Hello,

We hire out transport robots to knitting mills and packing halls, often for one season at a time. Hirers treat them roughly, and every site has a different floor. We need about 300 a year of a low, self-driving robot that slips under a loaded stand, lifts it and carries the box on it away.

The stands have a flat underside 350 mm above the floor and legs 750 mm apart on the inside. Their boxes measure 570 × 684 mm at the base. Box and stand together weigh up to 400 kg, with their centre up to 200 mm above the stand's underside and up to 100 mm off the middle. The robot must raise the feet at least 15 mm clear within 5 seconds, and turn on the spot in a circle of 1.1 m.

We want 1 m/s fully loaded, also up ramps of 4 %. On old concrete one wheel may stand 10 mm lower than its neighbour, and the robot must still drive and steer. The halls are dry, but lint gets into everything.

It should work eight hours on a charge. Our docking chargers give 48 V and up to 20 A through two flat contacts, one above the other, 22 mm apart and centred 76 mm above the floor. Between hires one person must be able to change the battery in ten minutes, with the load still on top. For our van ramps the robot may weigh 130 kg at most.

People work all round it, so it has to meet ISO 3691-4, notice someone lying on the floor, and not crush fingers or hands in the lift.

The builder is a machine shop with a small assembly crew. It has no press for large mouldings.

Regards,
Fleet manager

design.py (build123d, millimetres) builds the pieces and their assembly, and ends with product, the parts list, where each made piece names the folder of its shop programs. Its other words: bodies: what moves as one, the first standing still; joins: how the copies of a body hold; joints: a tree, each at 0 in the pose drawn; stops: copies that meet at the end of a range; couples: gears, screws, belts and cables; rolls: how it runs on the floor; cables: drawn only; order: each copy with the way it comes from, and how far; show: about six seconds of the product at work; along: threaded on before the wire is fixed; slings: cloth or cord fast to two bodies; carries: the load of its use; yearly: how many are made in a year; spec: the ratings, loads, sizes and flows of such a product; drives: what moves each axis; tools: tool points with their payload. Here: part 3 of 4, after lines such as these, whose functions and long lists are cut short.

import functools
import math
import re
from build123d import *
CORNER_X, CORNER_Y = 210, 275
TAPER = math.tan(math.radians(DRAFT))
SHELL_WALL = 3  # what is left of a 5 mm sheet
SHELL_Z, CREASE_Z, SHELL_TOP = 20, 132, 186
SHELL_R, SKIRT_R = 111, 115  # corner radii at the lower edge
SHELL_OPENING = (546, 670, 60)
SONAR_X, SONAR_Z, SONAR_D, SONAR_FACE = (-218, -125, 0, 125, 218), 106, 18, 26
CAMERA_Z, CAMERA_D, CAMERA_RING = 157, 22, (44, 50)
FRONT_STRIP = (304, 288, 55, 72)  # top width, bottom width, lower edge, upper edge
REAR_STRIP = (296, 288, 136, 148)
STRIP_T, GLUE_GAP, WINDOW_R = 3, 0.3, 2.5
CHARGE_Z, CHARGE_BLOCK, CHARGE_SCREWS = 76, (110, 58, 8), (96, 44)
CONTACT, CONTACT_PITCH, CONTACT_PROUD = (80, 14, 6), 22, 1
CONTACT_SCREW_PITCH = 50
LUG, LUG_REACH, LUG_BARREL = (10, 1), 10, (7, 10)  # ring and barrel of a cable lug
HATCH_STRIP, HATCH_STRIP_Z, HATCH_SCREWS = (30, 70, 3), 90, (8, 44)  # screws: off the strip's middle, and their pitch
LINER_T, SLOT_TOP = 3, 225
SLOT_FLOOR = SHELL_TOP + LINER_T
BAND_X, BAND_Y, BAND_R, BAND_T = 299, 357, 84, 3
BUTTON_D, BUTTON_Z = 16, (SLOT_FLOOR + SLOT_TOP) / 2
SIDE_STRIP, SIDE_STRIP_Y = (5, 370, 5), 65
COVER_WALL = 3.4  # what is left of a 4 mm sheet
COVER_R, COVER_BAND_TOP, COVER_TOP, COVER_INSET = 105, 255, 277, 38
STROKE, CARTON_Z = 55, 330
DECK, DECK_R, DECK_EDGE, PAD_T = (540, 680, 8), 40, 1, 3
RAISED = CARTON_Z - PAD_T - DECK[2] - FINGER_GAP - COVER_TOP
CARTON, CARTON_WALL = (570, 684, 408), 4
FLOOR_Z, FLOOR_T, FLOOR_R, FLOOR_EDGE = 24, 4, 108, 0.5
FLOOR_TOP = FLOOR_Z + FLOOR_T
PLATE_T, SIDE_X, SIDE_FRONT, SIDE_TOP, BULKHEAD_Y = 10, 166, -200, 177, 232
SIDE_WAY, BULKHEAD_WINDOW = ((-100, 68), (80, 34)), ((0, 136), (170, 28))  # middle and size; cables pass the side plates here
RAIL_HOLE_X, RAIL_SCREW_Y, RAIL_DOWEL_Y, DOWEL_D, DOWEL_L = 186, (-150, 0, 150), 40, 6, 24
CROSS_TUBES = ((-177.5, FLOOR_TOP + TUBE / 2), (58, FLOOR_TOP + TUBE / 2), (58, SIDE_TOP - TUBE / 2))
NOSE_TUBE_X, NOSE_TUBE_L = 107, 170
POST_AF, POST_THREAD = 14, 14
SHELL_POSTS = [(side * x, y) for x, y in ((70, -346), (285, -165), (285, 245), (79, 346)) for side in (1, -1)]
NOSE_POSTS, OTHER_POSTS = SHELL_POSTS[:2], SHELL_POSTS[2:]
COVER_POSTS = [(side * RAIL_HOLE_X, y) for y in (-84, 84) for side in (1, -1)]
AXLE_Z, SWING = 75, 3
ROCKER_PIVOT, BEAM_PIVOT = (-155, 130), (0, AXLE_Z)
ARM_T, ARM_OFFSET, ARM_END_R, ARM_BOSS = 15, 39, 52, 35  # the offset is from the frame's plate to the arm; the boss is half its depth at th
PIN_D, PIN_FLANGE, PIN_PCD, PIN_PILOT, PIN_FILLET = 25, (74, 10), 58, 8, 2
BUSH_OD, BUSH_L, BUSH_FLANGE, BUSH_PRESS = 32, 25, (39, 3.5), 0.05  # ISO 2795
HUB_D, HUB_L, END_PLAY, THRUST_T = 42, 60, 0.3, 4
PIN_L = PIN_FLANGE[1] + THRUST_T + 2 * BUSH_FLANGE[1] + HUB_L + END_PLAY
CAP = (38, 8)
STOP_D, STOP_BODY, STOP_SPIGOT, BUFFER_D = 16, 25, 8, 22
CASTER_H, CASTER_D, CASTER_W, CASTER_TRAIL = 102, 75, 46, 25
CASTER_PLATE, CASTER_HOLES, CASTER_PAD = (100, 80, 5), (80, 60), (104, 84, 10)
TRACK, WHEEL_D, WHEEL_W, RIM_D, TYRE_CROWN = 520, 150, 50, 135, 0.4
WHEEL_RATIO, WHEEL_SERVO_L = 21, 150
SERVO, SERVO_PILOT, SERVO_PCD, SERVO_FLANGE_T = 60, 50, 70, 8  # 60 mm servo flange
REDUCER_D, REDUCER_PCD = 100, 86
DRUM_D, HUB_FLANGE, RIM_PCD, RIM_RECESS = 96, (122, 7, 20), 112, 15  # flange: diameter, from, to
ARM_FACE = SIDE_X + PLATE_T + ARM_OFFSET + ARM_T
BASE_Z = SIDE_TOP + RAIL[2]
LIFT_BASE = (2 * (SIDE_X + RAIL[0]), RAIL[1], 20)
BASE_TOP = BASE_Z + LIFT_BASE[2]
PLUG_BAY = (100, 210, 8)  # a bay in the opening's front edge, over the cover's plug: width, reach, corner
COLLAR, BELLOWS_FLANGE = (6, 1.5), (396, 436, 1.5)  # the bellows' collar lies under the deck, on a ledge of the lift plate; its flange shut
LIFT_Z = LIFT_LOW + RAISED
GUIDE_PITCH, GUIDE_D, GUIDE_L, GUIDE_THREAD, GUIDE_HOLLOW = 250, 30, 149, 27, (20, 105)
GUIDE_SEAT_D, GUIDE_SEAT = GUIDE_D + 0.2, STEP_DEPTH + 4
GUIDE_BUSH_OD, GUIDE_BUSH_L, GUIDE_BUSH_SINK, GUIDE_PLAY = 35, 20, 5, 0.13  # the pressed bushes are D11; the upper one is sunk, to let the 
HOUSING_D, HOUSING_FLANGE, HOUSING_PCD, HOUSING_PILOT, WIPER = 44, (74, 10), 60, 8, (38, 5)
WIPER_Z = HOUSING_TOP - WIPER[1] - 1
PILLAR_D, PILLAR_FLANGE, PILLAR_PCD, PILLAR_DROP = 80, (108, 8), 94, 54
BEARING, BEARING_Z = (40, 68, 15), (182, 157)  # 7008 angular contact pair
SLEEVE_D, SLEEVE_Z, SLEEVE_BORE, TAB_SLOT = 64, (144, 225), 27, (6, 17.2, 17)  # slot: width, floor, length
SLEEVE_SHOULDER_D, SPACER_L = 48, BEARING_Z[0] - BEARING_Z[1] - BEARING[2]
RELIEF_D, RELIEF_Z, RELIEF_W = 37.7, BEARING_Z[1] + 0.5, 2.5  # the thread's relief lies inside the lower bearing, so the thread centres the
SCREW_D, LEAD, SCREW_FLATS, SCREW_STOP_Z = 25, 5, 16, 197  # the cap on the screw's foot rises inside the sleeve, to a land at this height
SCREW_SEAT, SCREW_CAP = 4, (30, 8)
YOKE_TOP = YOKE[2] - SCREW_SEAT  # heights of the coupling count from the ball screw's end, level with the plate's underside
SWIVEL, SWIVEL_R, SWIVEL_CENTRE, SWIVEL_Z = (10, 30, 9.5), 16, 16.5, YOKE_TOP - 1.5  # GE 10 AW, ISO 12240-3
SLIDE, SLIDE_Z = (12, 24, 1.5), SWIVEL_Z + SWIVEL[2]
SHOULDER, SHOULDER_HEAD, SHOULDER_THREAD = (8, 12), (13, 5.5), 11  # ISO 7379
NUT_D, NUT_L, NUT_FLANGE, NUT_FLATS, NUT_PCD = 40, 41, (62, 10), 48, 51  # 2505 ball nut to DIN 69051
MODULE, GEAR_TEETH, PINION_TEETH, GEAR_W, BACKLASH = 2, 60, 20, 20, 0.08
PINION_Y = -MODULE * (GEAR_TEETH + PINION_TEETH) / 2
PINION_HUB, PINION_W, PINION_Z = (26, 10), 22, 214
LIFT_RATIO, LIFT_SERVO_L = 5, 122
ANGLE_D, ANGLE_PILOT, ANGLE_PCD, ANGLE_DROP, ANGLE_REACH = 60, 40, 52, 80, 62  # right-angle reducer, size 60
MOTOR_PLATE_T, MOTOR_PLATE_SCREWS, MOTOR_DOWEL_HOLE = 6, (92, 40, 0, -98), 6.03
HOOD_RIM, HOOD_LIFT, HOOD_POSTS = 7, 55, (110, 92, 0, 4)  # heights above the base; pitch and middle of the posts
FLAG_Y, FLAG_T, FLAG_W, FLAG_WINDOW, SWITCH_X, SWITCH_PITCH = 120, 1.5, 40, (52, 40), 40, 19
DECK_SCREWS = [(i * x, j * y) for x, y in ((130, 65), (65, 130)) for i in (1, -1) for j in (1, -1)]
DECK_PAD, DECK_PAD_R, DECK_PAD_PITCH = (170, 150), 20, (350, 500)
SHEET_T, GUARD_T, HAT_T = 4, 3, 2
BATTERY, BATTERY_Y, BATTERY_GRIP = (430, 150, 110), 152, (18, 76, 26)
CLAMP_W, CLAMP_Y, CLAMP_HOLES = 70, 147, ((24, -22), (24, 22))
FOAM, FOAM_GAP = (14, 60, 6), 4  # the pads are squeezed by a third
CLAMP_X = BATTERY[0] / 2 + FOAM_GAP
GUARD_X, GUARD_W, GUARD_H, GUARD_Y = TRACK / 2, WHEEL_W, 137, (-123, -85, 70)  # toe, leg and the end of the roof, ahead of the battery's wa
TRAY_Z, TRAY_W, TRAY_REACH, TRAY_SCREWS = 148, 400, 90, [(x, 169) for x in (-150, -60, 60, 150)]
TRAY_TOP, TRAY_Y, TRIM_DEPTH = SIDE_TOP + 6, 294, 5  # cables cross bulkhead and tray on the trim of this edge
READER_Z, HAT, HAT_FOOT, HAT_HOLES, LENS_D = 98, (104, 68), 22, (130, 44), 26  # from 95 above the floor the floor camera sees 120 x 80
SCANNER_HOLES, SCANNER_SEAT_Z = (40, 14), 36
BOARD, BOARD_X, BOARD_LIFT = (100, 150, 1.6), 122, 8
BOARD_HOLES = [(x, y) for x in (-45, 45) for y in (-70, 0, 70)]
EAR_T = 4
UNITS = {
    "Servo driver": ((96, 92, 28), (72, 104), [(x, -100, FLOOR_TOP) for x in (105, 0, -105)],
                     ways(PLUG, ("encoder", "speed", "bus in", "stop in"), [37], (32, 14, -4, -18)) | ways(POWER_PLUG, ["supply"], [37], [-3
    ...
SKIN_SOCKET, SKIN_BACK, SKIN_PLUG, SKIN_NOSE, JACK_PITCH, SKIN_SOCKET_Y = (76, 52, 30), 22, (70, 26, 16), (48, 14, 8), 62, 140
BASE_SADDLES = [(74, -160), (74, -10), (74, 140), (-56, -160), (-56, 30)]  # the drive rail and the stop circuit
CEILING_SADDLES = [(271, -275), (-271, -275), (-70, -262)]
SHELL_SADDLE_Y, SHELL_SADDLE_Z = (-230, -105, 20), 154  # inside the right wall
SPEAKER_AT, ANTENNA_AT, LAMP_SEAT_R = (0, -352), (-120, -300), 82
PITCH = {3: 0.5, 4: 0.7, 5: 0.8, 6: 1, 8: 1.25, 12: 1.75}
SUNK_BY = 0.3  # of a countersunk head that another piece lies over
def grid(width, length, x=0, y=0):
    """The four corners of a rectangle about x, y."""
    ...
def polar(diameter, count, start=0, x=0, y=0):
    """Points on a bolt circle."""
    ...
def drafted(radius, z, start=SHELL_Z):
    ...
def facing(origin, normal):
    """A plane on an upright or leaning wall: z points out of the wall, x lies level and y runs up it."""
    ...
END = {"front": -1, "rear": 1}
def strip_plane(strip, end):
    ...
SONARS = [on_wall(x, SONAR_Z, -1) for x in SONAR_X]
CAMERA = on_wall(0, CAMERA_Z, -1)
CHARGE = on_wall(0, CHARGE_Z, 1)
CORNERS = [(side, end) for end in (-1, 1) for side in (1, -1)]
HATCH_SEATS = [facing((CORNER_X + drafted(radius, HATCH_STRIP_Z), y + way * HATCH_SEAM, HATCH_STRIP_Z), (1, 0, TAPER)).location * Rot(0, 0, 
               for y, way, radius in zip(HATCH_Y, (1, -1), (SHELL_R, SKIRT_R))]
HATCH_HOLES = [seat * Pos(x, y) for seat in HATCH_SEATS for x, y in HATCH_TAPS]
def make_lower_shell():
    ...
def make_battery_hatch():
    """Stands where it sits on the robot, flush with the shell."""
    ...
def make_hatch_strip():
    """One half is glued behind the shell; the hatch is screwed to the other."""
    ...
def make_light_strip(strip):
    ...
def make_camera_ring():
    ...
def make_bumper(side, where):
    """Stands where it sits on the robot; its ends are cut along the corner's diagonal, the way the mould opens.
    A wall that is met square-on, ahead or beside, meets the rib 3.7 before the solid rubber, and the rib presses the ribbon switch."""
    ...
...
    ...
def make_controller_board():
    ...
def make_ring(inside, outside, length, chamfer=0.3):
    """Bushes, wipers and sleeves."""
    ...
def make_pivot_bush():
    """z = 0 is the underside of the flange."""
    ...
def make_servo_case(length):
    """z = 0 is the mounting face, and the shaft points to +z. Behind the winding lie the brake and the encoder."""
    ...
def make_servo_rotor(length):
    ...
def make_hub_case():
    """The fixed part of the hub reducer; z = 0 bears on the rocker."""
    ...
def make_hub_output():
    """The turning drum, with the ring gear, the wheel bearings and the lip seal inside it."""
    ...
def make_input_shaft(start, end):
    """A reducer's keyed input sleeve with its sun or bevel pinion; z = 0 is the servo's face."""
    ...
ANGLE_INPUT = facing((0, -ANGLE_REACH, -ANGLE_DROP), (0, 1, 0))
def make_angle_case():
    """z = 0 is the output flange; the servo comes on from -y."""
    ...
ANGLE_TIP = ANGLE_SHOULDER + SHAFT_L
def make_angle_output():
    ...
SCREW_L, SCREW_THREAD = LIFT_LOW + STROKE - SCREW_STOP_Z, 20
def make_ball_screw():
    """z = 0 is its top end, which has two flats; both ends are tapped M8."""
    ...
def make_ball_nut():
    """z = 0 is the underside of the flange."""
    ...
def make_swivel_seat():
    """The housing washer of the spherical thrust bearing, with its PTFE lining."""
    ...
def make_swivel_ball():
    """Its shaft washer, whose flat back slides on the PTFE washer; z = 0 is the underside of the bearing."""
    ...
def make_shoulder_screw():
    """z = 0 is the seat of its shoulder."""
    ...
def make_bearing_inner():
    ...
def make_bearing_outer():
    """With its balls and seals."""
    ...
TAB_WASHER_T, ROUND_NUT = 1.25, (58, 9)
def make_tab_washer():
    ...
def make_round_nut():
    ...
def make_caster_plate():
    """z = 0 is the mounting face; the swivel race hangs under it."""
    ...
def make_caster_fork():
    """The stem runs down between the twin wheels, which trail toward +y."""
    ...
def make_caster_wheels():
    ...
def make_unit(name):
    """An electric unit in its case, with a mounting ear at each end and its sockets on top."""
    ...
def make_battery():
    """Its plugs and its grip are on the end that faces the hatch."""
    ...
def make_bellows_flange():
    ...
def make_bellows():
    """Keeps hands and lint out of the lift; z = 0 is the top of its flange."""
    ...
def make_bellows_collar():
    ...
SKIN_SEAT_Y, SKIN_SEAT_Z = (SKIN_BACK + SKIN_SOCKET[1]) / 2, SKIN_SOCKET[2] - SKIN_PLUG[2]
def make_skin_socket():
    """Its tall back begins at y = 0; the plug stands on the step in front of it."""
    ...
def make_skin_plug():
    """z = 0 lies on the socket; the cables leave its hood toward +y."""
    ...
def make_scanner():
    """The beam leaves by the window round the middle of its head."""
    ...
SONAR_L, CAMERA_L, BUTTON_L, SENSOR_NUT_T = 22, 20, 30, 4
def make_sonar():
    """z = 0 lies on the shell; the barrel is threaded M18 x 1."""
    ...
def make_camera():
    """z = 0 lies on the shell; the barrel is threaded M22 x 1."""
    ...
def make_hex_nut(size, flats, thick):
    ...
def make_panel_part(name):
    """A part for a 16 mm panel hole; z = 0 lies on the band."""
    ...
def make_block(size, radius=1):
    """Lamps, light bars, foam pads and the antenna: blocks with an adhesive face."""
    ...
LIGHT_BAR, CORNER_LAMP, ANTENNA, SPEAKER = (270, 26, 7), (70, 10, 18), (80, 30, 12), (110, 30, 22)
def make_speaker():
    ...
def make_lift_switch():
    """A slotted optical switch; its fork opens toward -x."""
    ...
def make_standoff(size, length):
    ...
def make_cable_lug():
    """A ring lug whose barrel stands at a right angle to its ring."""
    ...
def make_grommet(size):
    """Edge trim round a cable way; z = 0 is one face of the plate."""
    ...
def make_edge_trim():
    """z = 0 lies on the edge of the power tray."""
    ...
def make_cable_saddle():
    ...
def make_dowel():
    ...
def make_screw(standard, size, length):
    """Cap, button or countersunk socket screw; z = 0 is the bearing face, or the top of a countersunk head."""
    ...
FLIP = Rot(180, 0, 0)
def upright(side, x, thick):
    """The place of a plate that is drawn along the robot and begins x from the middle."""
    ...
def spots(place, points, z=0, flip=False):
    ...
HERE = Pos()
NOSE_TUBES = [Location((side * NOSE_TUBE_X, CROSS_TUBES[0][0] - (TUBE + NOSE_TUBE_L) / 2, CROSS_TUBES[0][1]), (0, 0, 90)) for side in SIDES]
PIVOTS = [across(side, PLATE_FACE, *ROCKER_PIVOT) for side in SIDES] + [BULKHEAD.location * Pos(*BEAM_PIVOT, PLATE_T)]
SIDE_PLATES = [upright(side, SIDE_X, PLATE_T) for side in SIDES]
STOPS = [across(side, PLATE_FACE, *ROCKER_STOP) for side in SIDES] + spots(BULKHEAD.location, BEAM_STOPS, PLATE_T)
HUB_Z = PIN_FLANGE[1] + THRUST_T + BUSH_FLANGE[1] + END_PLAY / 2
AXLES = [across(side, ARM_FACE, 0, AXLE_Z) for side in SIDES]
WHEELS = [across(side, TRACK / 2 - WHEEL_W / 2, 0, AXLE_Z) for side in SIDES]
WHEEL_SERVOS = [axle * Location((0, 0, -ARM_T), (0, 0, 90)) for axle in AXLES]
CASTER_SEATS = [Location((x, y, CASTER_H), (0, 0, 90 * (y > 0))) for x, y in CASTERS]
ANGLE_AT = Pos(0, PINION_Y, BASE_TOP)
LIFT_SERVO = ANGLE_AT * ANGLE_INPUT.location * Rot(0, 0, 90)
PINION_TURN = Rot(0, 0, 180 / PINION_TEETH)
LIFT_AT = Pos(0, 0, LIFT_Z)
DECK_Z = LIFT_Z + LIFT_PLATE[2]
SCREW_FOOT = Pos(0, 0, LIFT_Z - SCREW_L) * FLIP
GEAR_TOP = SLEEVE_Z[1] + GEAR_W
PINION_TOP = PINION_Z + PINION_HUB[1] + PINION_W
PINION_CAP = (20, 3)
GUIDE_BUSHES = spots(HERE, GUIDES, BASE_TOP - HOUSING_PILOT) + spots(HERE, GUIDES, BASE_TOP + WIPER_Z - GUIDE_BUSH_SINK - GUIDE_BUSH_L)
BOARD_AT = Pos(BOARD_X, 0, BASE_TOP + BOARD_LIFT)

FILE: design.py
BATTERY_AT = Pos(0, BATTERY_Y, FLOOR_TOP)
CLAMPS = [Location((side * CLAMP_X, CLAMP_Y, FLOOR_TOP), (0, 0, 90 - 90 * side)) for side in SIDES]
FOAM_PADS = [at * pad for at in CLAMPS for pad in (Pos(FOAM[0] / 2 + 2 - CLAMP_REACH, 0, CLAMP_H) * FLIP, Location((0, 0, 25), (0, -90, 0)))]
SWITCHES = [Location((side * SWITCH_X, FLAG_Y, BASE_TOP), (0, 0, 90 - 90 * side)) for side in SIDES]
STRIPS = [strip_plane(FRONT_STRIP, -1).location, strip_plane(REAR_STRIP, 1).location]
LIGHT_BARS = [at * Pos(0, up, -STRIP_T) * FLIP for at, up in zip(STRIPS, (0, 4))]  # the rear one stays above the crease
SIDE_STRIPS = [Pos(side * (BAND_X + SIDE_STRIP[0] / 2), SIDE_STRIP_Y, SLOT_FLOOR) for side in SIDES]
CEILING_TOP = SLOT_TOP + LINER_T
CORNER_LAMPS = [corner_place(side, end) * Rot(0, 0, -45) * Pos(0, LAMP_SEAT_R, CEILING_TOP) for side, end in CORNERS]
SONAR_NUT_Z = [-SHELL_WALL - 0.7 * (abs(x) > CORNER_X) for x in SONAR_X]
CONTACTS = spots(CHARGE.location, polar(CONTACT_PITCH, 2, 90), CHARGE_BLOCK[2] + CONTACT_PROUD - CONTACT[2])
LUGS = [at * FLIP for at in CONTACTS]
SHELL_SADDLES = [facing((-CORNER_X - drafted(SHELL_R, SHELL_SADDLE_Z) + SHELL_WALL, y, SHELL_SADDLE_Z), (1, 0, -TAPER)).location * Rot(0, 0, 90)
                 for y in SHELL_SADDLE_Y]
SKIN_SOCKETS = {
    "shell": Location((-SHELL_OPENING[0] / 2 - SKIN_BACK, SKIN_SOCKET_Y, SHELL_TOP - SHELL_WALL - SKIN_SOCKET[2]), (0, 0, -90)),
    "slot": Location((SHELL_OPENING[0] / 2 + SKIN_BACK, SKIN_SOCKET_Y, SLOT_FLOOR), (0, 0, 90)),
    "cover": Pos(0, -PLUG_BAY[1] - SKIN_BACK, COVER_TOP - COVER_WALL - SKIN_SOCKET[2])}
SKIN_PLUGS = {skin: at * Pos(0, SKIN_SEAT_Y, SKIN_SEAT_Z) for skin, at in SKIN_SOCKETS.items()}

# Each kind of screw: standard, size, length and the places of its copies.
# All are locked: with threadlocker in metal, with a nylon patch where they pass through plastics
SCREWS = {
    "Pin screw": ("ISO4762", 8, 20, [s for at in PIVOTS for s in spots(at, polar(PIN_PCD, 4, 45), PIN_FLANGE[1])]),
    "Cap screw": ("ISO4762", 8, 20, [at * Pos(0, 0, PIN_L + CAP[1]) for at in PIVOTS] + [SCREW_FOOT * Pos(0, 0, SCREW_CAP[1])]),
    "Reducer screw": ("ISO4762", 6, 25, [s for at in AXLES for s in spots(at, polar(REDUCER_PCD, 6), -ARM_T, True)]),
    "Servo screw": ("ISO4762", 5, 16, [s for at in (*WHEEL_SERVOS, LIFT_SERVO) for s in spots(at, polar(SERVO_PCD, 4, 45), -SERVO_FLANGE_T, True)]),
    "Rim screw": ("ISO4762", 5, 40, [s for at in WHEELS for s in spots(at, polar(RIM_PCD, 8), WHEEL_W - 6)]),
    "Caster screw": ("ISO4762", 8, 14, [s for at in CASTER_SEATS for s in spots(at, grid(*CASTER_HOLES), -CASTER_PLATE[2], True)]),
    "Base screw": ("ISO4762", 8, 30, spots(HERE, BASE_SCREWS, BASE_TOP)),
    "Pillar screw": ("ISO4762", 6, 25, spots(HERE, polar(PILLAR_PCD, 4, 45), BASE_TOP + PILLAR_FLANGE[1])),
    "Motor plate screw": ("ISO4762", 6, 25, spots(HERE, grid(*MOTOR_PLATE_SCREWS), BASE_TOP + MOTOR_PLATE_T)),
    "Angle screw": ("ISO4762", 5, 16, spots(ANGLE_AT, polar(ANGLE_PCD, 4, 45), MOTOR_PLATE_T)),
    "Pinion screw": ("ISO4762", 5, 16, [Pos(0, PINION_Y, PINION_TOP + PINION_CAP[1])]),
    "Nut screw": ("ISO4762", 6, 45, spots(HERE, NUT_SCREWS, GEAR_TOP + NUT_FLANGE[1])),
    "Hood screw": ("ISO7380", 4, 8, spots(HERE, grid(*HOOD_POSTS), BASE_TOP + HOOD_TOP)),
    "Housing screw": ("ISO4762", 5, 30, spots(HERE, HOUSING_SCREWS, BASE_Z, True)),
    "Shaft screw": ("ISO10642", 8, 20, [LIFT_AT * Pos(0, 0, SWIVEL_Z - SUNK_BY)]),
    "Guide screw": ("ISO10642", 12, 35, spots(HERE, GUIDES, DECK_Z - SUNK_BY)),
    "Deck screw": ("ISO10642", 6, 20, spots(HERE, DECK_SCREWS, DECK_Z + DECK[2])),
    "Flag screw": ("ISO7380", 4, 10, spots(LIFT_AT, FLAG_SCREWS, -FLAG_T, True)),
    "Switch screw": ("ISO4762", 3, 12, spots(HERE, SWITCH_SCREWS, BASE_TOP + 7)),
    "Board screw": ("ISO7380", 3, 6, spots(BOARD_AT, BOARD_HOLES, BOARD[2])),
    "Floor unit screw": ("ISO4762", 4, 8, [Pos(x, y, z + EAR_T) for x, y, z in unit_screws(*FLOOR_UNITS)]),
    "Bracket screw": ("ISO4762", 4, 6, spots(HERE, grid(*HAT_HOLES), FLOOR_TOP + HAT_T)),
    "Camera screw": ("ISO4762", 4, 8, [Pos(x, y, z + EAR_T) for x, y, z in unit_screws("Floor camera")]),
    "Tray unit screw": ("ISO4762", 4, 8, [Pos(x, y, z + EAR_T) for x, y, z in unit_screws(*TRAY_UNITS)]),
    "Computer screw": ("ISO4762", 4, 10, [Pos(x, y, z + EAR_T) for x, y, z in unit_screws("Computer")]),
    "Clamp screw": ("ISO4762", 4, 8, spots(HERE, CLAMP_SCREWS, FLOOR_TOP + SHEET_T)),
    "Guard screw": ("ISO4762", 4, 8, spots(HERE, GUARD_SCREWS, FLOOR_TOP + GUARD_T)),
    "Foot screw": ("ISO4762", 4, 8, spots(HERE, FOOT_SCREWS, FLOOR_TOP + SHEET_T)),
    "Tray screw": ("ISO4762", 5, 12, spots(BULKHEAD.location, TRAY_SCREWS, PLATE_T + SHEET_T)),
    "Scanner screw": ("ISO7380", 4, 10, spots(SCANNER_SEAT.location, grid(*SCANNER_HOLES), SHEET_T)),

    "Post screw": ("ISO7380", 5, 16, spots(HERE, SHELL_POSTS, FLOOR_Z, True)),
    "Liner screw": ("ISO7380", 5, 16, spots(HERE, OTHER_POSTS, SLOT_FLOOR)),
    "Nose screw": ("ISO10642", 5, 16, spots(HERE, NOSE_POSTS, SLOT_FLOOR)),
    "Cover screw": ("ISO7380", 5, 16, spots(HERE, COVER_POSTS, COVER_TOP + BELLOWS_FLANGE[2])),
    "Hatch screw": ("ISO7380", 4, 8, HATCH_HOLES),
    "Jack screw": ("ISO4762", 3, 25, [s for at in SKIN_PLUGS.values() for s in spots(at, polar(JACK_PITCH, 2), SKIN_PLUG[2])]),
    "Charge screw": ("ISO7380", 4, 16, spots(CHARGE.location, grid(*CHARGE_SCREWS), CHARGE_BLOCK[2])),
    "Contact screw": ("ISO4762", 5, 8, spots(CHARGE.location, grid(CONTACT_SCREW_PITCH, CONTACT_PITCH), 0, True)),
    "Lug screw": ("ISO4762", 5, 6, [at * Pos(0, 0, LUG[1]) for at in LUGS]),
}


def at_each(places, piece):
    return [place * piece for place in places]


def screws(name):
    return at_each(SCREWS[name][3], make_screw(*SCREWS[name][:3]))


def units(name):
    return at_each([Pos(*at) for at in UNITS[name][2]], make_unit(name))


if __name__ == "__main__":
    assembly = Compound(children=[
        Pos(0, 0, FLOOR_Z) * make_floor_plate(),  # Floor plate-1
        *at_each(SIDE_PLATES, make_side_plate()),  # Side plate
        BULKHEAD.location * make_bulkhead(),  # Bulkhead-1
        *at_each([Location((side * SIDE_X, 0, SIDE_TOP), (0, 0, 90 - 90 * side)) for side in SIDES], make_top_rail()),  # Top rail
        *at_each([Pos(0, y, z) for y, z in CROSS_TUBES], make_tube(2 * SIDE_X)),  # Cross tube
        *at_each(NOSE_TUBES, make_tube(NOSE_TUBE_L)),  # Nose tube
        *at_each(spots(HERE, DOWELS, SIDE_TOP + 1) + spots(HERE, MOTOR_DOWELS, BASE_TOP + MOTOR_PLATE_T - DOWEL_L), make_dowel()),  # Dowel
        *at_each([at * Pos(*SIDE_WAY[0]) for at in SIDE_PLATES], make_grommet(SIDE_WAY[1])),  # Side grommet

        *at_each(PIVOTS, make_pivot_pin()),  # Pivot pin
        *at_each([at * Pos(0, 0, PIN_FLANGE[1]) for at in PIVOTS], make_thrust_ring()),  # Thrust ring
        *at_each([upright(side, ARM_FACE - ARM_T, ARM_T) for side in SIDES], make_rocker()),  # Rocker
        BULKHEAD.location * Pos(0, 0, PLATE_T + ARM_OFFSET) * make_rear_beam(),  # Rear beam-1
        *at_each([at * Pos(0, 0, HUB_Z) for at in PIVOTS], make_pivot_hub()),  # Pivot hub
        *at_each([at * Pos(0, 0, HUB_Z) * FLIP for at in PIVOTS] + [at * Pos(0, 0, HUB_Z + HUB_L) for at in PIVOTS], make_pivot_bush()),  # Pivot bush
        *at_each([at * Pos(0, 0, PIN_L) for at in PIVOTS], make_washer(*CAP, 8)),  # End cap
        *at_each(STOPS, make_stop_pin()),  # Stop pin
        *at_each([at * Pos(0, 0, ARM_OFFSET - 1) for at in STOPS], make_ring(STOP_D, BUFFER_D, ARM_T + 1)),  # Stop buffer
        *at_each(CASTER_SEATS, make_caster_pad()),  # Caster pad
        *at_each(CASTER_SEATS, make_caster_plate()),  # Caster plate
        *at_each(spots(HERE, CASTERS, CASTER_H), make_caster_fork()),  # Caster fork
        *at_each([Location((x, y + CASTER_TRAIL, CASTER_D / 2), (0, 90, 0)) for x, y in CASTERS], make_caster_wheels()),  # Caster wheels

        *at_each(WHEEL_SERVOS, make_servo_case(WHEEL_SERVO_L)),  # Wheel servo
        *at_each(WHEEL_SERVOS, make_servo_rotor(WHEEL_SERVO_L)),  # Wheel servo rotor
        *at_each(AXLES, make_hub_case()),  # Hub reducer case
        *at_each(WHEEL_SERVOS, make_input_shaft(ARM_T - 5, ARM_T + 41.9)),  # Hub reducer input
        *at_each(AXLES, make_hub_output()),  # Hub reducer drum
        *at_each(WHEELS, make_wheel_rim()),  # Wheel rim
        *at_each(WHEELS, make_tyre()),  # Tyre
        *at_each([Location((side * GUARD_X, 0, FLOOR_TOP), (0, 0, 90)) for side in SIDES], make_wheel_guard()),  # Wheel guard

        Pos(0, 0, BASE_Z) * make_lift_base(),  # Lift base-1
        Pos(0, 0, BASE_TOP) * make_pillar(),  # Pillar-1
        *at_each([Pos(0, 0, z) for z in BEARING_Z], make_bearing_outer()),  # Bearing outer ring
        *at_each([Pos(0, 0, z) for z in BEARING_Z], make_bearing_inner()),  # Bearing inner ring
        Pos(0, 0, BEARING_Z[0] - SPACER_L) * make_bearing_spacer(),  # Bearing spacer-1
        Pos(0, 0, BEARING_Z[0] + BEARING[2]) * make_nut_sleeve(),  # Nut sleeve-1
        Pos(0, 0, BEARING_Z[1] - TAB_WASHER_T) * make_tab_washer(),  # Tab washer-1
        Pos(0, 0, BEARING_Z[1] - TAB_WASHER_T - ROUND_NUT[1]) * make_round_nut(),  # Round nut-1
        Pos(0, 0, SLEEVE_Z[1]) * make_lift_gear(),  # Lift gear-1
        Pos(0, 0, GEAR_TOP) * make_ball_nut(),  # Ball nut-1
        LIFT_AT * make_ball_screw(),  # Ball screw-1
        SCREW_FOOT * make_washer(*SCREW_CAP, 8),  # Screw cap-1
        LIFT_AT * make_screw_yoke(),  # Screw yoke-1
        LIFT_AT * Pos(0, 0, SWIVEL_Z) * make_swivel_seat(),  # Swivel seat-1
        LIFT_AT * Pos(0, 0, SWIVEL_Z) * make_swivel_ball(),  # Swivel ball-1
        LIFT_AT * Pos(0, 0, SLIDE_Z) * make_ring(*SLIDE),  # Slide washer-1
        *at_each(spots(LIFT_AT, YOKE_SCREWS, YOKE_TOP), make_shoulder_screw()),  # Shoulder screw
        Pos(0, 0, BASE_TOP) * make_motor_plate(),  # Motor plate-1
        ANGLE_AT * make_angle_case(),  # Angle reducer case-1
        LIFT_SERVO * make_input_shaft(5, ANGLE_REACH - 9.1),  # Angle reducer input-1
        ANGLE_AT * PINION_TURN * make_angle_output(),  # Angle reducer output-1
        LIFT_SERVO * make_servo_case(LIFT_SERVO_L),  # Lift servo-1
        LIFT_SERVO * make_servo_rotor(LIFT_SERVO_L),  # Lift servo rotor-1
        Pos(0, PINION_Y, PINION_Z) * PINION_TURN * make_lift_pinion(),  # Lift pinion-1
        Pos(0, PINION_Y, PINION_TOP) * make_washer(*PINION_CAP, 5),  # Pinion cap-1
        *at_each(spots(HERE, grid(*HOOD_POSTS), BASE_TOP), make_standoff(4, HOOD_LIFT)),  # Hood post
        Pos(0, 0, BASE_TOP) * make_gear_hood(),  # Gear hood-1
        *at_each(spots(HERE, GUIDES, BASE_TOP), make_guide_housing()),  # Guide housing
        *at_each(GUIDE_BUSHES, make_ring(GUIDE_D + GUIDE_PLAY, GUIDE_BUSH_OD + BUSH_PRESS, GUIDE_BUSH_L, 0.5)),  # Guide bush
        *at_each(spots(HERE, GUIDES, BASE_TOP + WIPER_Z), make_ring(GUIDE_D - 0.6, WIPER[0] + 0.3, WIPER[1])),  # Wiper
        *at_each(spots(LIFT_AT, GUIDES, GUIDE_SEAT), make_guide_shaft()),  # Guide shaft
        LIFT_AT * make_lift_plate(),  # Lift plate-1
        Location((0, FLAG_Y, LIFT_Z), (0, 0, 90)) * make_lift_flag(),  # Lift flag-1
        *at_each(SWITCHES, make_lift_switch()),  # Lift switch
        Pos(0, 0, COVER_TOP) * make_bellows_flange(),  # Bellows flange-1
        Pos(0, 0, COVER_TOP + BELLOWS_FLANGE[2]) * make_bellows(),  # Bellows-1
        Pos(0, 0, DECK_Z - COLLAR[1]) * make_bellows_collar(),  # Bellows collar-1
        Pos(0, 0, DECK_Z) * make_deck(),  # Deck-1
        *at_each(spots(HERE, grid(*DECK_PAD_PITCH), DECK_Z + DECK[2]), make_deck_pad()),  # Deck pad
        Pos(0, 0, CARTON_Z) * make_carton(),  # Carton-1
        *at_each([Pos(0, 0, CARTON_Z + CARTON[2]), Pos(0, 0, CARTON_Z) * FLIP], make_carton_tape()),  # Carton tape

        BATTERY_AT * make_battery(),  # Battery-1
        *at_each(CLAMPS, make_battery_clamp()),  # Battery clamp
        *at_each(FOAM_PADS, make_block(FOAM)),  # Foam pad
        TRAY_AT * make_power_tray(),  # Power tray-1
        Pos(0, BULKHEAD_Y + PLATE_T + MID, TRAY_TOP) * make_edge_trim(),  # Edge trim-1
        Pos(0, 0, FLOOR_TOP) * make_camera_bracket(),  # Camera bracket-1
        *units("Servo driver"),  # Servo driver
        *units("Floor camera"),  # Floor camera
        *units("Safety controller"),  # Safety controller
        *units("Power splitter"),  # Power splitter
        *units("Brake chopper"),  # Brake chopper
        *units("Converter"),  # Converter
        *units("Return bar"),  # Return bar
        *units("Fuse block"),  # Fuse block
        *units("Contactor"),  # Contactor
        *units("Precharge relay"),  # Precharge relay
        *units("Computer"),  # Computer
        *at_each(spots(HERE, STANDOFFS, BASE_TOP), make_standoff(3, BOARD_LIFT)),  # Standoff
        BOARD_AT * make_controller_board(),  # Controller board-1
        SCANNER_FOOT_AT * make_scanner_bracket(),  # Scanner bracket-1
        SCANNER_AT * make_scanner(),  # Scanner-1
        CHARGE_FOOT_AT * make_charge_bracket(),  # Charge bracket-1

        *at_each(spots(HERE, SHELL_POSTS, FLOOR_TOP), make_shell_post()),  # Shell post
        HERE * make_lower_shell(),  # Lower shell-1
        HERE * make_battery_hatch(),  # Battery hatch-1
        *at_each([at * Pos(0, 0, -SHELL_WALL - HATCH_STRIP[2]) for at in HATCH_SEATS], make_hatch_strip()),  # Hatch strip
        HERE * make_bumper(1, "front"),  # Front left bumper-1
        HERE * make_bumper(-1, "front"),  # Front right bumper-1
        HERE * make_bumper(1, "rear"),  # Rear left bumper-1
        HERE * make_bumper(-1, "rear"),  # Rear right bumper-1
        *at_each([corner_place(*corner) for corner in CORNERS], make_ribbon_switch()),  # Ribbon switch
        *at_each([at.location for at in SONARS], make_sonar()),  # Sonar
        *at_each([at.offset(z).location * FLIP for at, z in zip(SONARS, SONAR_NUT_Z)], make_hex_nut(SONAR_D, 22, SENSOR_NUT_T)),  # Sonar nut
        CAMERA.location * make_camera(),  # Camera-1
        CAMERA.offset(-SHELL_WALL).location * FLIP * make_hex_nut(CAMERA_D, 27, SENSOR_NUT_T),  # Camera nut-1
        CAMERA.location * make_camera_ring(),  # Camera ring-1
        STRIPS[0] * Pos(0, 0, -STRIP_T) * make_light_strip(FRONT_STRIP),  # Front light strip-1
        STRIPS[1] * Pos(0, 0, -STRIP_T) * make_light_strip(REAR_STRIP),  # Rear light strip-1
        *at_each(LIGHT_BARS, make_block(LIGHT_BAR)),  # Light bar
        CHARGE.location * make_charge_block(),  # Charge block-1
        *at_each(CONTACTS, make_charge_contact()),  # Charge contact
        *at_each(LUGS, make_cable_lug()),  # Cable lug

        Pos(0, 0, SHELL_TOP) * make_slot_floor(),  # Slot floor-1
        Pos(0, 0, SLOT_FLOOR) * make_slot_band(),  # Slot band-1
        Pos(0, 0, SLOT_FLOOR) * make_slot_screen(),  # Slot screen-1
        *at_each(SIDE_STRIPS, make_block(SIDE_STRIP)),  # Side light
        STOP_BOSS_AT * make_stop_boss(),  # Stop boss-1
        BUTTONS["Stop button"].location * make_panel_part("Stop button"),  # Stop button-1
        BUTTONS["Start button"].location * make_panel_part("Start button"),  # Start button-1
        BUTTONS["Service port"].location * make_panel_part("Service port"),  # Service port-1
        BUTTONS["Key switch"].location * make_panel_part("Key switch"),  # Key switch-1
        BUTTONS["Release button"].location * make_panel_part("Release button"),  # Release button-1
        BUTTONS["Charger socket"].location * make_panel_part("Charger socket"),  # Charger socket-1
        *at_each([at.offset(-BAND_T).location * FLIP for at in BUTTONS.values()], make_hex_nut(BUTTON_D, 19, SENSOR_NUT_T)),  # Button nut

        *at_each(spots(HERE, COVER_POSTS, BASE_TOP), make_cover_post()),  # Cover post
        HERE * make_top_cover(),  # Top cover-1
        Pos(0, 0, SLOT_TOP) * make_slot_ceiling(),  # Slot ceiling-1
        HERE * make_lamp_lens(1, "front"),  # Front left lens-1
        HERE * make_lamp_lens(-1, "front"),  # Front right lens-1
        HERE * make_lamp_lens(1, "rear"),  # Rear left lens-1
        HERE * make_lamp_lens(-1, "rear"),  # Rear right lens-1
        *at_each(CORNER_LAMPS, make_block(CORNER_LAMP)),  # Corner lamp
        Pos(*SPEAKER_AT, CEILING_TOP) * make_speaker(),  # Speaker-1
        Pos(*ANTENNA_AT, CEILING_TOP) * make_block(ANTENNA, 6),  # Antenna-1
        *at_each(spots(HERE, BASE_SADDLES, BASE_Z, True) + spots(HERE, CEILING_SADDLES, CEILING_TOP) + SHELL_SADDLES, make_cable_saddle()),  # Cable saddle
        *at_each(SKIN_SOCKETS.values(), make_skin_socket()),  # Skin socket
        *at_each(SKIN_PLUGS.values(), make_skin_plug()),  # Skin plug

        *screws("Pin screw"),  # Pin screw
        *screws("Cap screw"),  # Cap screw
        *screws("Reducer screw"),  # Reducer screw
        *screws("Servo screw"),  # Servo screw
        *screws("Rim screw"),  # Rim screw
        *screws("Caster screw"),  # Caster screw
        *screws("Base screw"),  # Base screw
        *screws("Pillar screw"),  # Pillar screw
        *screws("Motor plate screw"),  # Motor plate screw
        *screws("Angle screw"),  # Angle screw
        *screws("Pinion screw"),  # Pinion screw
        *screws("Nut screw"),  # Nut screw
        *screws("Hood screw"),  # Hood screw
        *screws("Housing screw"),  # Housing screw
        *screws("Shaft screw"),  # Shaft screw
        *screws("Guide screw"),  # Guide screw
        *screws("Deck screw"),  # Deck screw
        *screws("Flag screw"),  # Flag screw
        *screws("Switch screw"),  # Switch screw
        *screws("Board screw"),  # Board screw
        *screws("Floor unit screw"),  # Floor unit screw
        *screws("Bracket screw"),  # Bracket screw
        *screws("Camera screw"),  # Camera screw
        *screws("Tray unit screw"),  # Tray unit screw
        *screws("Computer screw"),  # Computer screw
        *screws("Clamp screw"),  # Clamp screw
        *screws("Guard screw"),  # Guard screw
        *screws("Foot screw"),  # Foot screw
        *screws("Tray screw"),  # Tray screw
        *screws("Scanner screw"),  # Scanner screw
        *screws("Post screw"),  # Post screw
        *screws("Liner screw"),  # Liner screw
        *screws("Nose screw"),  # Nose screw
        *screws("Cover screw"),  # Cover screw
        *screws("Hatch screw"),  # Hatch screw
        *screws("Jack screw"),  # Jack screw
        *screws("Charge screw"),  # Charge screw
        *screws("Contact screw"),  # Contact screw
        *screws("Lug screw"),  # Lug screw
    ])


# ======================================== The product ========================================
UP, DOWN, FORE, AFT = (0, 0, 1), (0, 0, -1), (0, -1, 0), (0, 1, 0)
YELLOW, BLACK, FRAME_GREY = "#f5d415 plastic", "#17171b plastic", "dark grey paint"
STEEL, ALLOY = "mild steel S235", "aluminium 6061-T6"
HAND = ("left", "right")
CASTER_NAMES = [f"{where} {hand}" for where in END for hand in HAND]
BUMPERS = [f"{name.capitalize()} bumper-1" for name in CASTER_NAMES]
LENSES = [f"{name.capitalize()} lens-1" for name in CASTER_NAMES]


def copies(name, first=1, last=None):
    """Names of a piece's copies; of a screw, all of them if no last is given."""
    return [f"{name}-{k}" for k in range(first, (last or len(SCREWS[name][3])) + 1)]


def made(name, material, finish, **more):
    return {name: {"folder": name.lower().replace(" ", "_"), "material": material, "finish": finish, **more}}


def bought(name, what, grams, finish, material="steel", **more):
    return {name: {"bought": what, "grams": grams, "finish": finish, "material": material, **more}}


def thread(male, size, z0, z1, pitch=None, points=((0, 0),), place=HERE):
    ends = lambda x, y, z: [round(v, 3) for v in (place * Pos(x, y, z)).position]
    return [{"male": male, "d": size, "pitch": pitch or PITCH[size], "from": ends(x, y, z0), "to": ends(x, y, z1)} for x, y in points]


WHEEL_SERVO = "brushless servo motor 48 V 400 W 1.27 Nm 3000 rpm, 60 flange, with encoder and 24 V brake"  # the brake holds 1.5 Nm
LIFT_MOTOR = "brushless servo motor 48 V 200 W 0.64 Nm 3000 rpm, 60 flange, with encoder and 24 V brake"  # the brake holds 1.3 Nm
SERVO_DRIVER = "servo driver 48 V 15 A, 35 A peak, CANopen, with two-channel STO, quick stop, brake and encoder outputs and a 24 V brake release input"
HUB_REDUCER = "planetary wheel hub reducer 21:1, 300 kg, IP54"
ANGLE_REDUCER = "right-angle planetary reducer 5:1, size 60"
BALL_SCREW = "ball screw 2505 C7 with flanged nut, ends machined"
CASTER = "twin-wheel swivel castor 75 mm, polyurethane, 200 kg"
BELLOWS = "square lift bellows 318 x 348, 30 to 85 high, polyurethane-coated fabric, bonded to an aluminium flange and collar"
SKIN_CONNECTOR = "keyed rectangular connector with hood and jack screws: 2 power poles of 15 A, 36 signal poles, shielded data inserts"
SWIVEL_BEARING = "axial spherical plain bearing GE 10 AW, 10 x 30 x 9.5, PTFE-lined, 36 kN"
LIFT_BEARING = "angular contact ball bearing 7008 AC 2RS, 40 x 68 x 15"

pieces = {
    **made("Floor plate", STEEL, FRAME_GREY), **made("Side plate", STEEL, FRAME_GREY), **made("Bulkhead", STEEL, FRAME_GREY),
    **made("Top rail", STEEL, FRAME_GREY), **made("Cross tube", STEEL, FRAME_GREY), **made("Nose tube", STEEL, FRAME_GREY),
    **made("Rocker", STEEL, "black paint"), **made("Rear beam", STEEL, "black paint"), **made("Pivot hub", STEEL, "black paint"),
    **made("Caster pad", STEEL, "black paint"), **made("Pivot pin", "alloy steel 42CrMo4", "blackened steel"),
    **made("End cap", "free-cutting steel 11SMnPb30", "zinc steel"), **made("Stop pin", STEEL, FRAME_GREY),
    **made("Wheel rim", ALLOY, "aluminium"),
    **made("Tyre", "TPU", "#e8681c plastic"),
    **made("Wheel guard", "steel DC01", "zinc steel"),
    **made("Lift base", ALLOY, "aluminium"), **made("Pillar", "steel C45", "blackened steel"), **made("Nut sleeve", "steel C45", "blackened steel"),
    **made("Lift gear", "steel C45", "blackened steel"), **made("Lift pinion", "steel C45", "blackened steel"),
    **made("Pinion cap", "free-cutting steel 11SMnPb30", "zinc steel"), **made("Motor plate", STEEL, "zinc steel"),
    **made("Gear hood", "ABS", BLACK), **made("Guide housing", ALLOY, "black anodised aluminium"), **made("Guide shaft", "hardened shaft steel", "steel"),
    **made("Lift plate", ALLOY, "black anodised aluminium"), **made("Lift flag", "steel DC01", "zinc steel"),
    **made("Deck", ALLOY, "#24221c paint"), **made("Deck pad", "rubber NBR", "black rubber"),
    **made("Battery clamp", "steel DC01", "zinc steel"), **made("Power tray", "steel DC01", "zinc steel"),
    **made("Scanner bracket", "steel DC01", "zinc steel"), **made("Charge bracket", "steel DC01", "zinc steel"),
    **made("Controller board", "FR4", "green plastic"),
    **made("Shell post", ALLOY, "aluminium"), **made("Cover post", ALLOY, "aluminium", threads=thread(True, 8, -2.5, -POST_THREAD)),
    **made("Lower shell", "ABS", YELLOW), **made("Top cover", "ABS", YELLOW),
    **made("Slot floor", "ABS", BLACK), **made("Slot ceiling", "ABS", BLACK), **made("Slot band", "ABS", BLACK), **made("Slot screen", "ABS", BLACK),
    **{k: v for name in BUMPERS for k, v in made(name[:-2], "rubber EPDM", "black rubber").items()},
    **{k: v for name in LENSES for k, v in made(name[:-2], "acrylic", "#0c0c18 plastic").items()},
    **made("Front light strip", "acrylic", "#e4e4f0 plastic"), **made("Rear light strip", "acrylic", "#b4b4cc plastic"),
    **made("Camera ring", ALLOY, "aluminium"), **made("Charge block", "acetal (POM)", "#77777c plastic"), **made("Charge contact", "brass C360", "nickel"),
    **made("Battery hatch", "ABS", YELLOW), **made("Hatch strip", "steel DC01", "zinc steel"), **made("Stop boss", "ABS", BLACK),
    **made("Camera bracket", "steel DC01", "zinc steel"), **made("Thrust ring", "steel C45", "blackened steel"),
    **made("Screw yoke", STEEL, "blackened steel"), **made("Screw cap", "free-cutting steel 11SMnPb30", "zinc steel"),
    **made("Bearing spacer", "steel C45", "blackened steel"),

    **bought("Wheel servo", WHEEL_SERVO, 1500, "black paint"), **bought("Wheel servo rotor", WHEEL_SERVO, 400, "steel"),
    **bought("Lift servo", LIFT_MOTOR, 1130, "black paint"), **bought("Lift servo rotor", LIFT_MOTOR, 270, "steel"),
    **bought("Hub reducer case", HUB_REDUCER, 1400, "blackened steel", threads=thread(False, 6, 0, 11.5, points=polar(REDUCER_PCD, 6))),
    **bought("Hub reducer input", HUB_REDUCER, 130, "steel"),
    **bought("Hub reducer drum", HUB_REDUCER, 1500, "blackened steel", threads=thread(False, 5, HUB_FLANGE[2], HUB_FLANGE[1], points=polar(RIM_PCD, 8))),
    **bought("Angle reducer case", ANGLE_REDUCER, 1400, "aluminium", "aluminium", threads=thread(False, 5, 0, -12, points=polar(ANGLE_PCD, 4, 45))
             + thread(False, 5, 0, 12, points=polar(SERVO_PCD, 4, 45), place=ANGLE_INPUT.location)),
    **bought("Angle reducer input", ANGLE_REDUCER, 130, "steel"),
    **bought("Angle reducer output", ANGLE_REDUCER, 220, "steel", threads=thread(False, 5, ANGLE_TIP, ANGLE_TIP - 13)),
    **bought("Ball screw", BALL_SCREW, 470, "steel", threads=thread(False, 8, 0, -SCREW_THREAD) + thread(False, 8, -SCREW_L, SCREW_THREAD - SCREW_L)),

    **bought("Ball nut", BALL_SCREW, 380, "steel"),
    **bought("Bearing outer ring", LIFT_BEARING, 120, "steel"), **bought("Bearing inner ring", LIFT_BEARING, 70, "steel"),
    **bought("Swivel seat", SWIVEL_BEARING, 18, "steel"), **bought("Swivel ball", SWIVEL_BEARING, 20, "steel"),
    **bought("Slide washer", "thrust washer 12 x 24 x 1.5, steel-backed PTFE, ISO 6525", 4, "steel"),
    **bought("Shoulder screw", "socket shoulder screw 8 x 12, M6, ISO 7379", 12, "blackened steel", threads=thread(True, 6, 0, -SHOULDER_THREAD)),
    **bought("Tab washer", "tab washer MB8, DIN 5406", 9, "steel"),
    **bought("Round nut", "round nut KM8 M40x1.5, DIN 981", 85, "steel", threads=thread(False, 40, 0, ROUND_NUT[1], 1.5)),
    **bought("Pivot bush", "flanged sintered bronze bush 25 x 32 x 25, ISO 2795", 62, "bronze", "sintered bronze"),
    **bought("Guide bush", "polymer plain bush 30 x 35 x 20, ISO 2795, bore D11, greased", 6, "#3c3c40 plastic", "PA6"),
    **bought("Bellows", BELLOWS, 160, YELLOW, "fabric"), **bought("Bellows flange", BELLOWS, 300, "#f5d415 paint", "aluminium"),
    **bought("Bellows collar", BELLOWS, 90, "aluminium", "aluminium"),
    **bought("Wiper", "rod wiper 30 x 38 x 5, NBR", 3, "black rubber", "rubber NBR"),
    **bought("Stop buffer", "polyurethane rubber sleeve 16 x 22 x 16, 90 Shore A", 3, "black rubber", "rubber"),
    **bought("Side grommet", "EPDM edge trim for 10 mm plate, cut to length", 7, "black rubber", "rubber EPDM"),
    **bought("Edge trim", "EPDM edge trim for 4 mm plate, cut to length", 12, "black rubber", "rubber EPDM"),
    **bought("Skin socket", SKIN_CONNECTOR, 70, "grey plastic", "PC",
             threads=thread(False, 3, SKIN_SEAT_Z, 2, points=polar(JACK_PITCH, 2, y=SKIN_SEAT_Y))),
    **bought("Skin plug", SKIN_CONNECTOR, 45, "grey plastic", "PC"),
    **bought("Foam pad", "self-adhesive EPDM foam tape 14 x 6, 60 long", 1, "black rubber", "foam"),
    **bought("Cable saddle", "self-adhesive cable saddle 16 x 12", 1, "white plastic", "PA6"),
    **bought("Cable lug", "tinned copper ring lug 6 mm2, M5, angled", 3, "tin", "copper"),
    **bought("Caster plate", CASTER, 400, "zinc steel"), **bought("Caster fork", CASTER, 480, "zinc steel"),
    **bought("Caster wheels", CASTER, 320, "#e8681c plastic", "polyurethane on aluminium"),
    "Dowel": {"bought": "ISO2338 6x24"},
    **bought("Standoff", "brass standoff M3 x 8, male and female", 2, "brass", "brass", threads=thread(True, 3, 0, -6) + thread(False, 3, BOARD_LIFT, BOARD_LIFT - 6)),
    **bought("Hood post", "brass standoff M4 x 55, male and female", 19, "brass", "brass", threads=thread(True, 4, 0, -8) + thread(False, 4, HOOD_LIFT, HOOD_LIFT - 8)),

    **bought("Battery", "LiFePO4 battery pack 48 V 24 Ah 50 A, with BMS protection, thermistor and CAN", 12000, "#2c4f8c paint"),
    **bought("Servo driver", SERVO_DRIVER, 380, "black paint", "aluminium"),
    **bought("Floor camera", "code-reading camera 5 V 2 W with ring light, USB, reading distance 100", 110, "black paint", "aluminium"),
    **bought("Safety controller", "two-channel safety controller 24 V 4 W, PL d, with two encoder inputs and delayed outputs", 220, "#e0b010 plastic", "PC"),
    **bought("Power splitter", "two-pole distribution terminal block 60 V 80 A, M6 studs, four fused ways of 20 A", 130, "grey plastic", "PA6"),
    **bought("Brake chopper", "brake chopper 48 V, on at 60 V, with 3 ohm 50 W resistor", 180, "aluminium", "aluminium"),
    **bought("Precharge relay", "precharge relay 48 V with 22 ohm resistor, coil 24 V 1 W", 60, "#303034 plastic", "PA6"),
    **bought("Converter", "DC-DC converter 48 V to 24 V 10 A 240 W, with enable input", 280, "aluminium", "aluminium"),
    **bought("Return bar", "busbar terminal block 100 A, five M6 studs", 110, "black plastic", "PA6"),
    **bought("Fuse block", "fuse block 58 V, M6 studs, with fuses: drives 40 A, charge 30 A, hand charger 15 A, converter 7.5 A", 130, "black plastic", "PA6"),
    **bought("Contactor", "sealed DC contactor 100 A, M6 studs, with mirror contact, coil 24 V 4 W", 190, "#303034 plastic", "PA6"),
    **bought("Computer", "fanless navigation computer 24 V 20 W with Wi-Fi, IMU and CAN", 750, "black paint", "aluminium"),
    **bought("Scanner", "safety laser scanner 270 degrees, 24 V 4 W", 250, "#1c1c20 plastic", "PC",
             threads=thread(False, 4, 0, -8, points=grid(*SCANNER_HOLES), place=SCANNER_BACK)),
    **bought("Sonar", "ultrasonic sensor M18, 24 V 0.5 W, RS-485", 18, "#c9c9d6 plastic", "PBT", threads=thread(True, SONAR_D, 0, -SONAR_L, 1)),
    **bought("Sonar nut", "panel nut M18x1", 2, "black plastic", "PA6", threads=thread(False, SONAR_D, 0, SENSOR_NUT_T, 1)),
    **bought("Camera", "panel camera M22, 5 V 1 W, USB", 25, "#101838 plastic", "PC", threads=thread(True, CAMERA_D, 0, -CAMERA_L, 1)),
    **bought("Camera nut", "panel nut M22x1", 2, "black plastic", "PA6", threads=thread(False, CAMERA_D, 0, SENSOR_NUT_T, 1)),
    **bought("Lift switch", "slotted optical switch 24 V, 5 mm gap", 6, "black plastic", "PBT"),
    **bought("Ribbon switch", "pressure-sensitive ribbon switch 14 x 2, 24 V", 6, "black rubber", "rubber"),
    **bought("Light bar", "LED light bar 24 V 3 W, potted", 50, "white plastic", "PC"),
    **bought("Side light", "LED strip 24 V 2 W in a 5 x 5 sleeve", 12, "#cfcab0 plastic", "PVC"),
    **bought("Corner lamp", "LED lamp module 24 V 1 W, potted", 14, "white plastic", "PC"),
    **bought("Speaker", "boxed loudspeaker 4 ohm 3 W", 60, "black plastic", "ABS"),
    **bought("Antenna", "adhesive Wi-Fi antenna 2.4 and 5 GHz", 20, "black plastic", "ABS"),
    **{k: v for name, what, colour in (
        ("Stop button", "emergency stop button 16 mm, 2 NC, 24 V 3 A", "red plastic"), ("Start button", "lit push button 16 mm, 24 V 1 A", "#20c840 plastic"),
        ("Service port", "Ethernet panel socket 16 mm with cap", "grey plastic"), ("Key switch", "key switch 16 mm, 2 NO, 60 V 1 A", "#3a3a40 plastic"),
        ("Release button", "brake release push button 16 mm, 1 NO + 1 NC, 24 V 3 A", "black plastic"),
        ("Charger socket", "charging socket 16 mm with cap, two poles of 60 V 15 A and a pilot pair, touch-proof", "black plastic"))
       for k, v in bought(name, what, 15, colour, "PA6", threads=thread(True, BUTTON_D, 0, -20, 1)).items()},
    **bought("Button nut", "panel nut M16x1", 1, "black plastic", "PA6", threads=thread(False, BUTTON_D, 0, SENSOR_NUT_T, 1)),
    **bought("Carton", "corrugated carton 570 x 684 x 408", 1200, "#dcbb7c paint", "card", prop=True),
    **bought("Carton tape", "gummed kraft paper tape", 5, "#a8854c paint", "card", prop=True),
    **{name: {"bought": f"{standard} M{size}x{length}"} for name, (standard, size, length, _) in SCREWS.items()},
}
pieces["Lift base"]["threads"] = thread(False, 8, LIFT_BASE[2], 0, points=COVER_POSTS)
pieces["Nut sleeve"]["threads"] = thread(True, 40, SLEEVE_Z[0] - BEARING_Z[0] - BEARING[2], RELIEF_Z - BEARING_Z[0] - BEARING[2], 1.5)


def arm_parts(k):
    return [f"Pivot hub-{k}", f"Pivot bush-{k}", f"Pivot bush-{k + 3}"]


def caster_parts(k):
    return [f"Caster pad-{k}", f"Caster plate-{k}", *copies("Caster screw", 4 * k - 3, 4 * k)]


BEAM_BUFFERS = copies("Stop buffer", 3, len(STOPS))
# Rockers and beam have no springs: the floor sets them, so that all six wheels bear on an uneven one
bodies = {"frame": ["Floor plate-1"], "rear beam": ["Rear beam-1", *arm_parts(3), *caster_parts(3), *caster_parts(4)]}
joints = [{"name": "rear beam", "type": "hinge", "on": "frame", "moves": "rear beam", "at": [0, BULKHEAD_Y + PLATE_T + HUB_Z + HUB_L / 2, AXLE_Z],
           "axis": [0, 1, 0], "range": [-SWING, SWING], "holds_by": "load"}]
stops = [{"joint": "rear beam", "at": way * SWING, "between": ["Rear beam-1", buffer]} for way in (1, -1) for buffer in BEAM_BUFFERS]
couples, drives = [], []
for k, (hand, side) in enumerate(zip(HAND, SIDES), 1):
    rocker, wheel, rotor = f"{hand} rocker", f"{hand} wheel", f"{hand} rotor"
    bodies[rocker] = [f"Rocker-{k}", *arm_parts(k), *caster_parts(k), f"Wheel servo-{k}", f"Hub reducer case-{k}",
                      *copies("Reducer screw", 6 * k - 5, 6 * k), *copies("Servo screw", 4 * k - 3, 4 * k)]
    bodies[wheel] = [f"Hub reducer drum-{k}", f"Wheel rim-{k}", f"Tyre-{k}", *copies("Rim screw", 8 * k - 7, 8 * k)]
    bodies[rotor] = [f"Wheel servo rotor-{k}", f"Hub reducer input-{k}"]
    joints += [{"name": rocker, "type": "hinge", "on": "frame", "moves": rocker, "at": [side * (PLATE_FACE + HUB_Z + HUB_L / 2), *ROCKER_PIVOT],
                "axis": [1, 0, 0], "range": [-SWING, SWING], "holds_by": "load"},
               {"name": wheel, "type": "hinge", "on": rocker, "moves": wheel, "at": [side * TRACK / 2, 0, AXLE_Z], "axis": [1, 0, 0]},
               {"name": rotor, "type": "hinge", "on": rocker, "moves": rotor, "at": [side * SIDE_X, 0, AXLE_Z], "axis": [1, 0, 0]}]
    stops += [{"joint": rocker, "at": way * SWING, "between": [f"Rocker-{k}", f"Stop buffer-{k}"]} for way in (1, -1)]
    couples += [{"follows": rotor, "drive": wheel, "ratio": -WHEEL_RATIO, "between": [f"Hub reducer input-{k}", f"Hub reducer drum-{k}"], "unit": True}]
    # 1.27 Nm x 21 x 0.95 = 25 Nm, three times that for a moment; 3000 rpm / 21 = 143 rpm = 1.12 m/s.
    # The drivers brake at 1.0 m/s2, with 27 Nm at most; the spring brake gives 1.5 Nm x 21 / 0.9 = 35 Nm, and holds the loaded robot on 9 degrees.
    drives += [{"joint": wheel, "by": [f"Wheel servo-{k}", f"Wheel servo rotor-{k}"], "rated": 25, "peak": 76, "speed": 857, "brake": True}]
for k, (name, (x, y)) in enumerate(zip(CASTER_NAMES, CASTERS), 1):
    bodies |= {f"{name} swivel": [f"Caster fork-{k}"], f"{name} caster": [f"Caster wheels-{k}"]}
    joints += [{"name": f"{name} swivel", "type": "hinge", "on": f"{HAND[k - 1]} rocker" if y < 0 else "rear beam", "moves": f"{name} swivel",
                "at": [x, y, CASTER_H - 12], "axis": [0, 0, 1]},
               {"name": f"{name} caster", "type": "hinge", "on": f"{name} swivel", "moves": f"{name} caster",
                "at": [x, y + CASTER_TRAIL, CASTER_D / 2], "axis": [1, 0, 0]}]
bodies |= {
    "deck": ["Lift plate-1", *copies("Guide shaft", 1, 4), *copies("Guide screw"), "Lift flag-1", *copies("Flag screw"), "Slide washer-1",
             "Ball screw-1", "Screw cap-1", "Cap screw-4", "Screw yoke-1", "Shaft screw-1", "Swivel seat-1", "Swivel ball-1", *copies("Shoulder screw", 1, 2),
             "Bellows collar-1", "Deck-1", *copies("Deck screw"), *copies("Deck pad", 1, 4), "Carton-1", *copies("Carton tape", 1, 2)],
    "lift nut": ["Nut sleeve-1", "Lift gear-1", "Ball nut-1", *copies("Nut screw"), *copies("Bearing inner ring", 1, 2), "Bearing spacer-1",
                 "Tab washer-1", "Round nut-1"],
    "lift pinion": ["Lift pinion-1", "Angle reducer output-1", "Pinion cap-1", "Pinion screw-1"],
    "lift rotor": ["Lift servo rotor-1", "Angle reducer input-1"]}
joints += [
    {"name": "lift", "type": "slide", "on": "frame", "moves": "deck", "at": [0, 0, LIFT_Z], "axis": [0, 0, 1], "range": [-RAISED, STROKE - RAISED]},
    {"name": "lift nut", "type": "hinge", "on": "frame", "moves": "lift nut", "at": [0, 0, BEARING_Z[0]], "axis": [0, 0, 1]},
    {"name": "lift pinion", "type": "hinge", "on": "frame", "moves": "lift pinion", "at": [0, PINION_Y, BASE_TOP], "axis": [0, 0, 1]},
    {"name": "lift rotor", "type": "hinge", "on": "frame", "moves": "lift rotor", "at": [0, PINION_Y - ANGLE_REACH, BASE_TOP - ANGLE_DROP], "axis": [0, 1, 0]}]
stops += [{"joint": "lift", "at": -RAISED, "between": ["Lift plate-1", "Guide housing-1"]},
          {"joint": "lift", "at": STROKE - RAISED, "between": ["Screw cap-1", "Nut sleeve-1"]}]
couples += [
    {"follows": "lift nut", "drive": "lift", "ratio": -360 / LEAD, "between": ["Ball nut-1", "Ball screw-1"], "unit": True},
    {"follows": "lift pinion", "drive": "lift nut", "ratio": -GEAR_TEETH / PINION_TEETH, "between": ["Lift pinion-1", "Lift gear-1"]},
    {"follows": "lift rotor", "drive": "lift pinion", "ratio": LIFT_RATIO, "between": ["Angle reducer input-1", "Angle reducer output-1"], "unit": True}]
# 0.64 Nm x 5 x 3 on a 5 mm lead, at 75% in all, lifts 9 kN; 3000 rpm give 16 mm/s. The peak is the driver's current limit: the motor could give 27 kN.
# Downward, where the yoke pulls, the limit is 3 kN. With the load 100 off centre the guides rub with 2 kN, so the lift then needs 6.1 kN.
drives += [{"joint": "lift", "by": ["Lift servo-1", "Lift servo rotor-1"], "rated": 9000, "peak": 12000, "speed": 16, "brake": True}]


SADDLES = iter(copies("Cable saddle", 1, len(BASE_SADDLES + CEILING_SADDLES + SHELL_SADDLES)))
UNDER_BASE, ON_CEILING, IN_SHELL = ([next(SADDLES) for _ in places] for places in (BASE_SADDLES, CEILING_SADDLES, SHELL_SADDLES))
ON_CEILING += [*copies("Corner lamp", 1, 4), "Speaker-1", "Antenna-1"]


def joined(how, piece, *others):
    return [[piece, other, how] for other in others]


# The welds are MAG fillets. The corner lenses are bedded in polyurethane adhesive, the ABS and what is glued to it are joined with methacrylate,
# the rubber with contact adhesive, the slide washer with epoxy.
# The light strips lie on clear tape on their light bars; lamps, speaker, antenna, saddles and foam have an adhesive face.
joins = [
    *joined("weld", "Floor plate-1", "Side plate-1", "Side plate-2", "Bulkhead-1", "Cross tube-1", "Cross tube-2", "Nose tube-1", "Nose tube-2"),
    *[j for k in (1, 2) for j in joined("weld", f"Side plate-{k}", "Bulkhead-1", f"Top rail-{k}", *copies("Cross tube", 1, 3))],
    *joined("weld", "Cross tube-1", "Nose tube-1", "Nose tube-2"),
    *[j for k in (1, 2) for j in joined("weld", f"Rocker-{k}", f"Pivot hub-{k}", f"Caster pad-{k}")],
    *joined("weld", "Rear beam-1", "Pivot hub-3", "Caster pad-3", "Caster pad-4"),
    *[j for k in (1, 2, 3) for j in joined("press", *arm_parts(k))],
    *[j for k, plate in enumerate(("Side plate-1", "Side plate-2", "Bulkhead-1", "Bulkhead-1"), 1)
      for j in joined("weld", plate, f"Stop pin-{k}") + joined("glue", f"Stop buffer-{k}", f"Stop pin-{k}")],
    *[j for k in (1, 2) for j in joined("glue", f"Battery clamp-{k}", *copies("Foam pad", 2 * k - 1, 2 * k))],
    *[[f"Dowel-{k}", f"Top rail-{k}", "press"] for k in (1, 2)], *joined("press", "Lift base-1", *copies("Dowel", 3, 4)),
    *joined("glue", "Lift plate-1", "Slide washer-1"), *joined("glue", "Power tray-1", "Edge trim-1"),
    *[[f"Tyre-{k}", f"Wheel rim-{k}", "overmould"] for k in (1, 2)],
    *joined("press", "Pillar-1", *copies("Bearing outer ring", 1, 2)), *joined("press", "Nut sleeve-1", *copies("Bearing inner ring", 1, 2)),
    *[j for k in range(1, 5) for j in joined("press", f"Guide housing-{k}", f"Guide bush-{k}", f"Guide bush-{k + 4}", f"Wiper-{k}")],
    *joined("glue", "Deck-1", *copies("Deck pad", 1, 4)), *joined("glue", "Bellows-1", "Bellows flange-1", "Bellows collar-1"),
    *joined("rests", "Carton-1", *copies("Deck pad", 1, 4)), *joined("glue", "Carton-1", *copies("Carton tape", 1, 2)),
    *joined("glue", "Lower shell-1", *BUMPERS, *copies("Ribbon switch", 1, 4), "Camera ring-1", *copies("Light bar", 1, 2)),
    *joined("glue", "Lower shell-1", *copies("Hatch strip", 1, 2), "Skin socket-1", *IN_SHELL), *joined("glue", "Slot band-1", "Stop boss-1"),
    *joined("glue", "Light bar-1", "Front light strip-1"), *joined("glue", "Light bar-2", "Rear light strip-1"),
    *joined("glue", "Slot floor-1", "Slot band-1", "Slot screen-1", *copies("Side light", 1, 2), "Skin socket-2"),
    *joined("glue", "Top cover-1", "Slot ceiling-1", *LENSES, "Skin socket-3"),
    *joined("glue", "Slot ceiling-1", *ON_CEILING), *joined("glue", "Lift base-1", *UNDER_BASE)]


def put(names, way=UP, travel=60):
    return {"put": [names] if isinstance(names, str) else names, "from": [round(v, 4) for v in way], "travel": travel}


def first(*names):
    return {"put": list(names)}


def group(name, *steps):
    return {"group": name, "steps": list(steps)}


def unit_names(*names):
    return [copy for name in names for copy in copies(name, 1, len(UNITS[name][2]))]


def rocker_steps(k, side):
    """One rocker is welded, bushed and given its drive on the bench."""
    out, inward = (side, 0, 0), (-side, 0, 0)
    return [group(f"wheel {k}", first(f"Wheel rim-{k}"), {"put": [f"Tyre-{k}"], "in_place": "poured"}),
            group(f"rocker {k}", first(f"Rocker-{k}"), put(f"Pivot hub-{k}", inward), put(f"Caster pad-{k}", DOWN),
                  put(f"Pivot bush-{k}", inward), put(f"Pivot bush-{k + 3}", out),
                  put([f"Hub reducer {part}-{k}" for part in ("case", "input", "drum")], out), put(copies("Reducer screw", 6 * k - 5, 6 * k), inward),
                  put([f"Wheel servo-{k}", f"Wheel servo rotor-{k}"], inward), put(copies("Servo screw", 4 * k - 3, 4 * k), inward, 160),
                  put(f"@wheel {k}", out), put(copies("Rim screw", 8 * k - 7, 8 * k), out))]
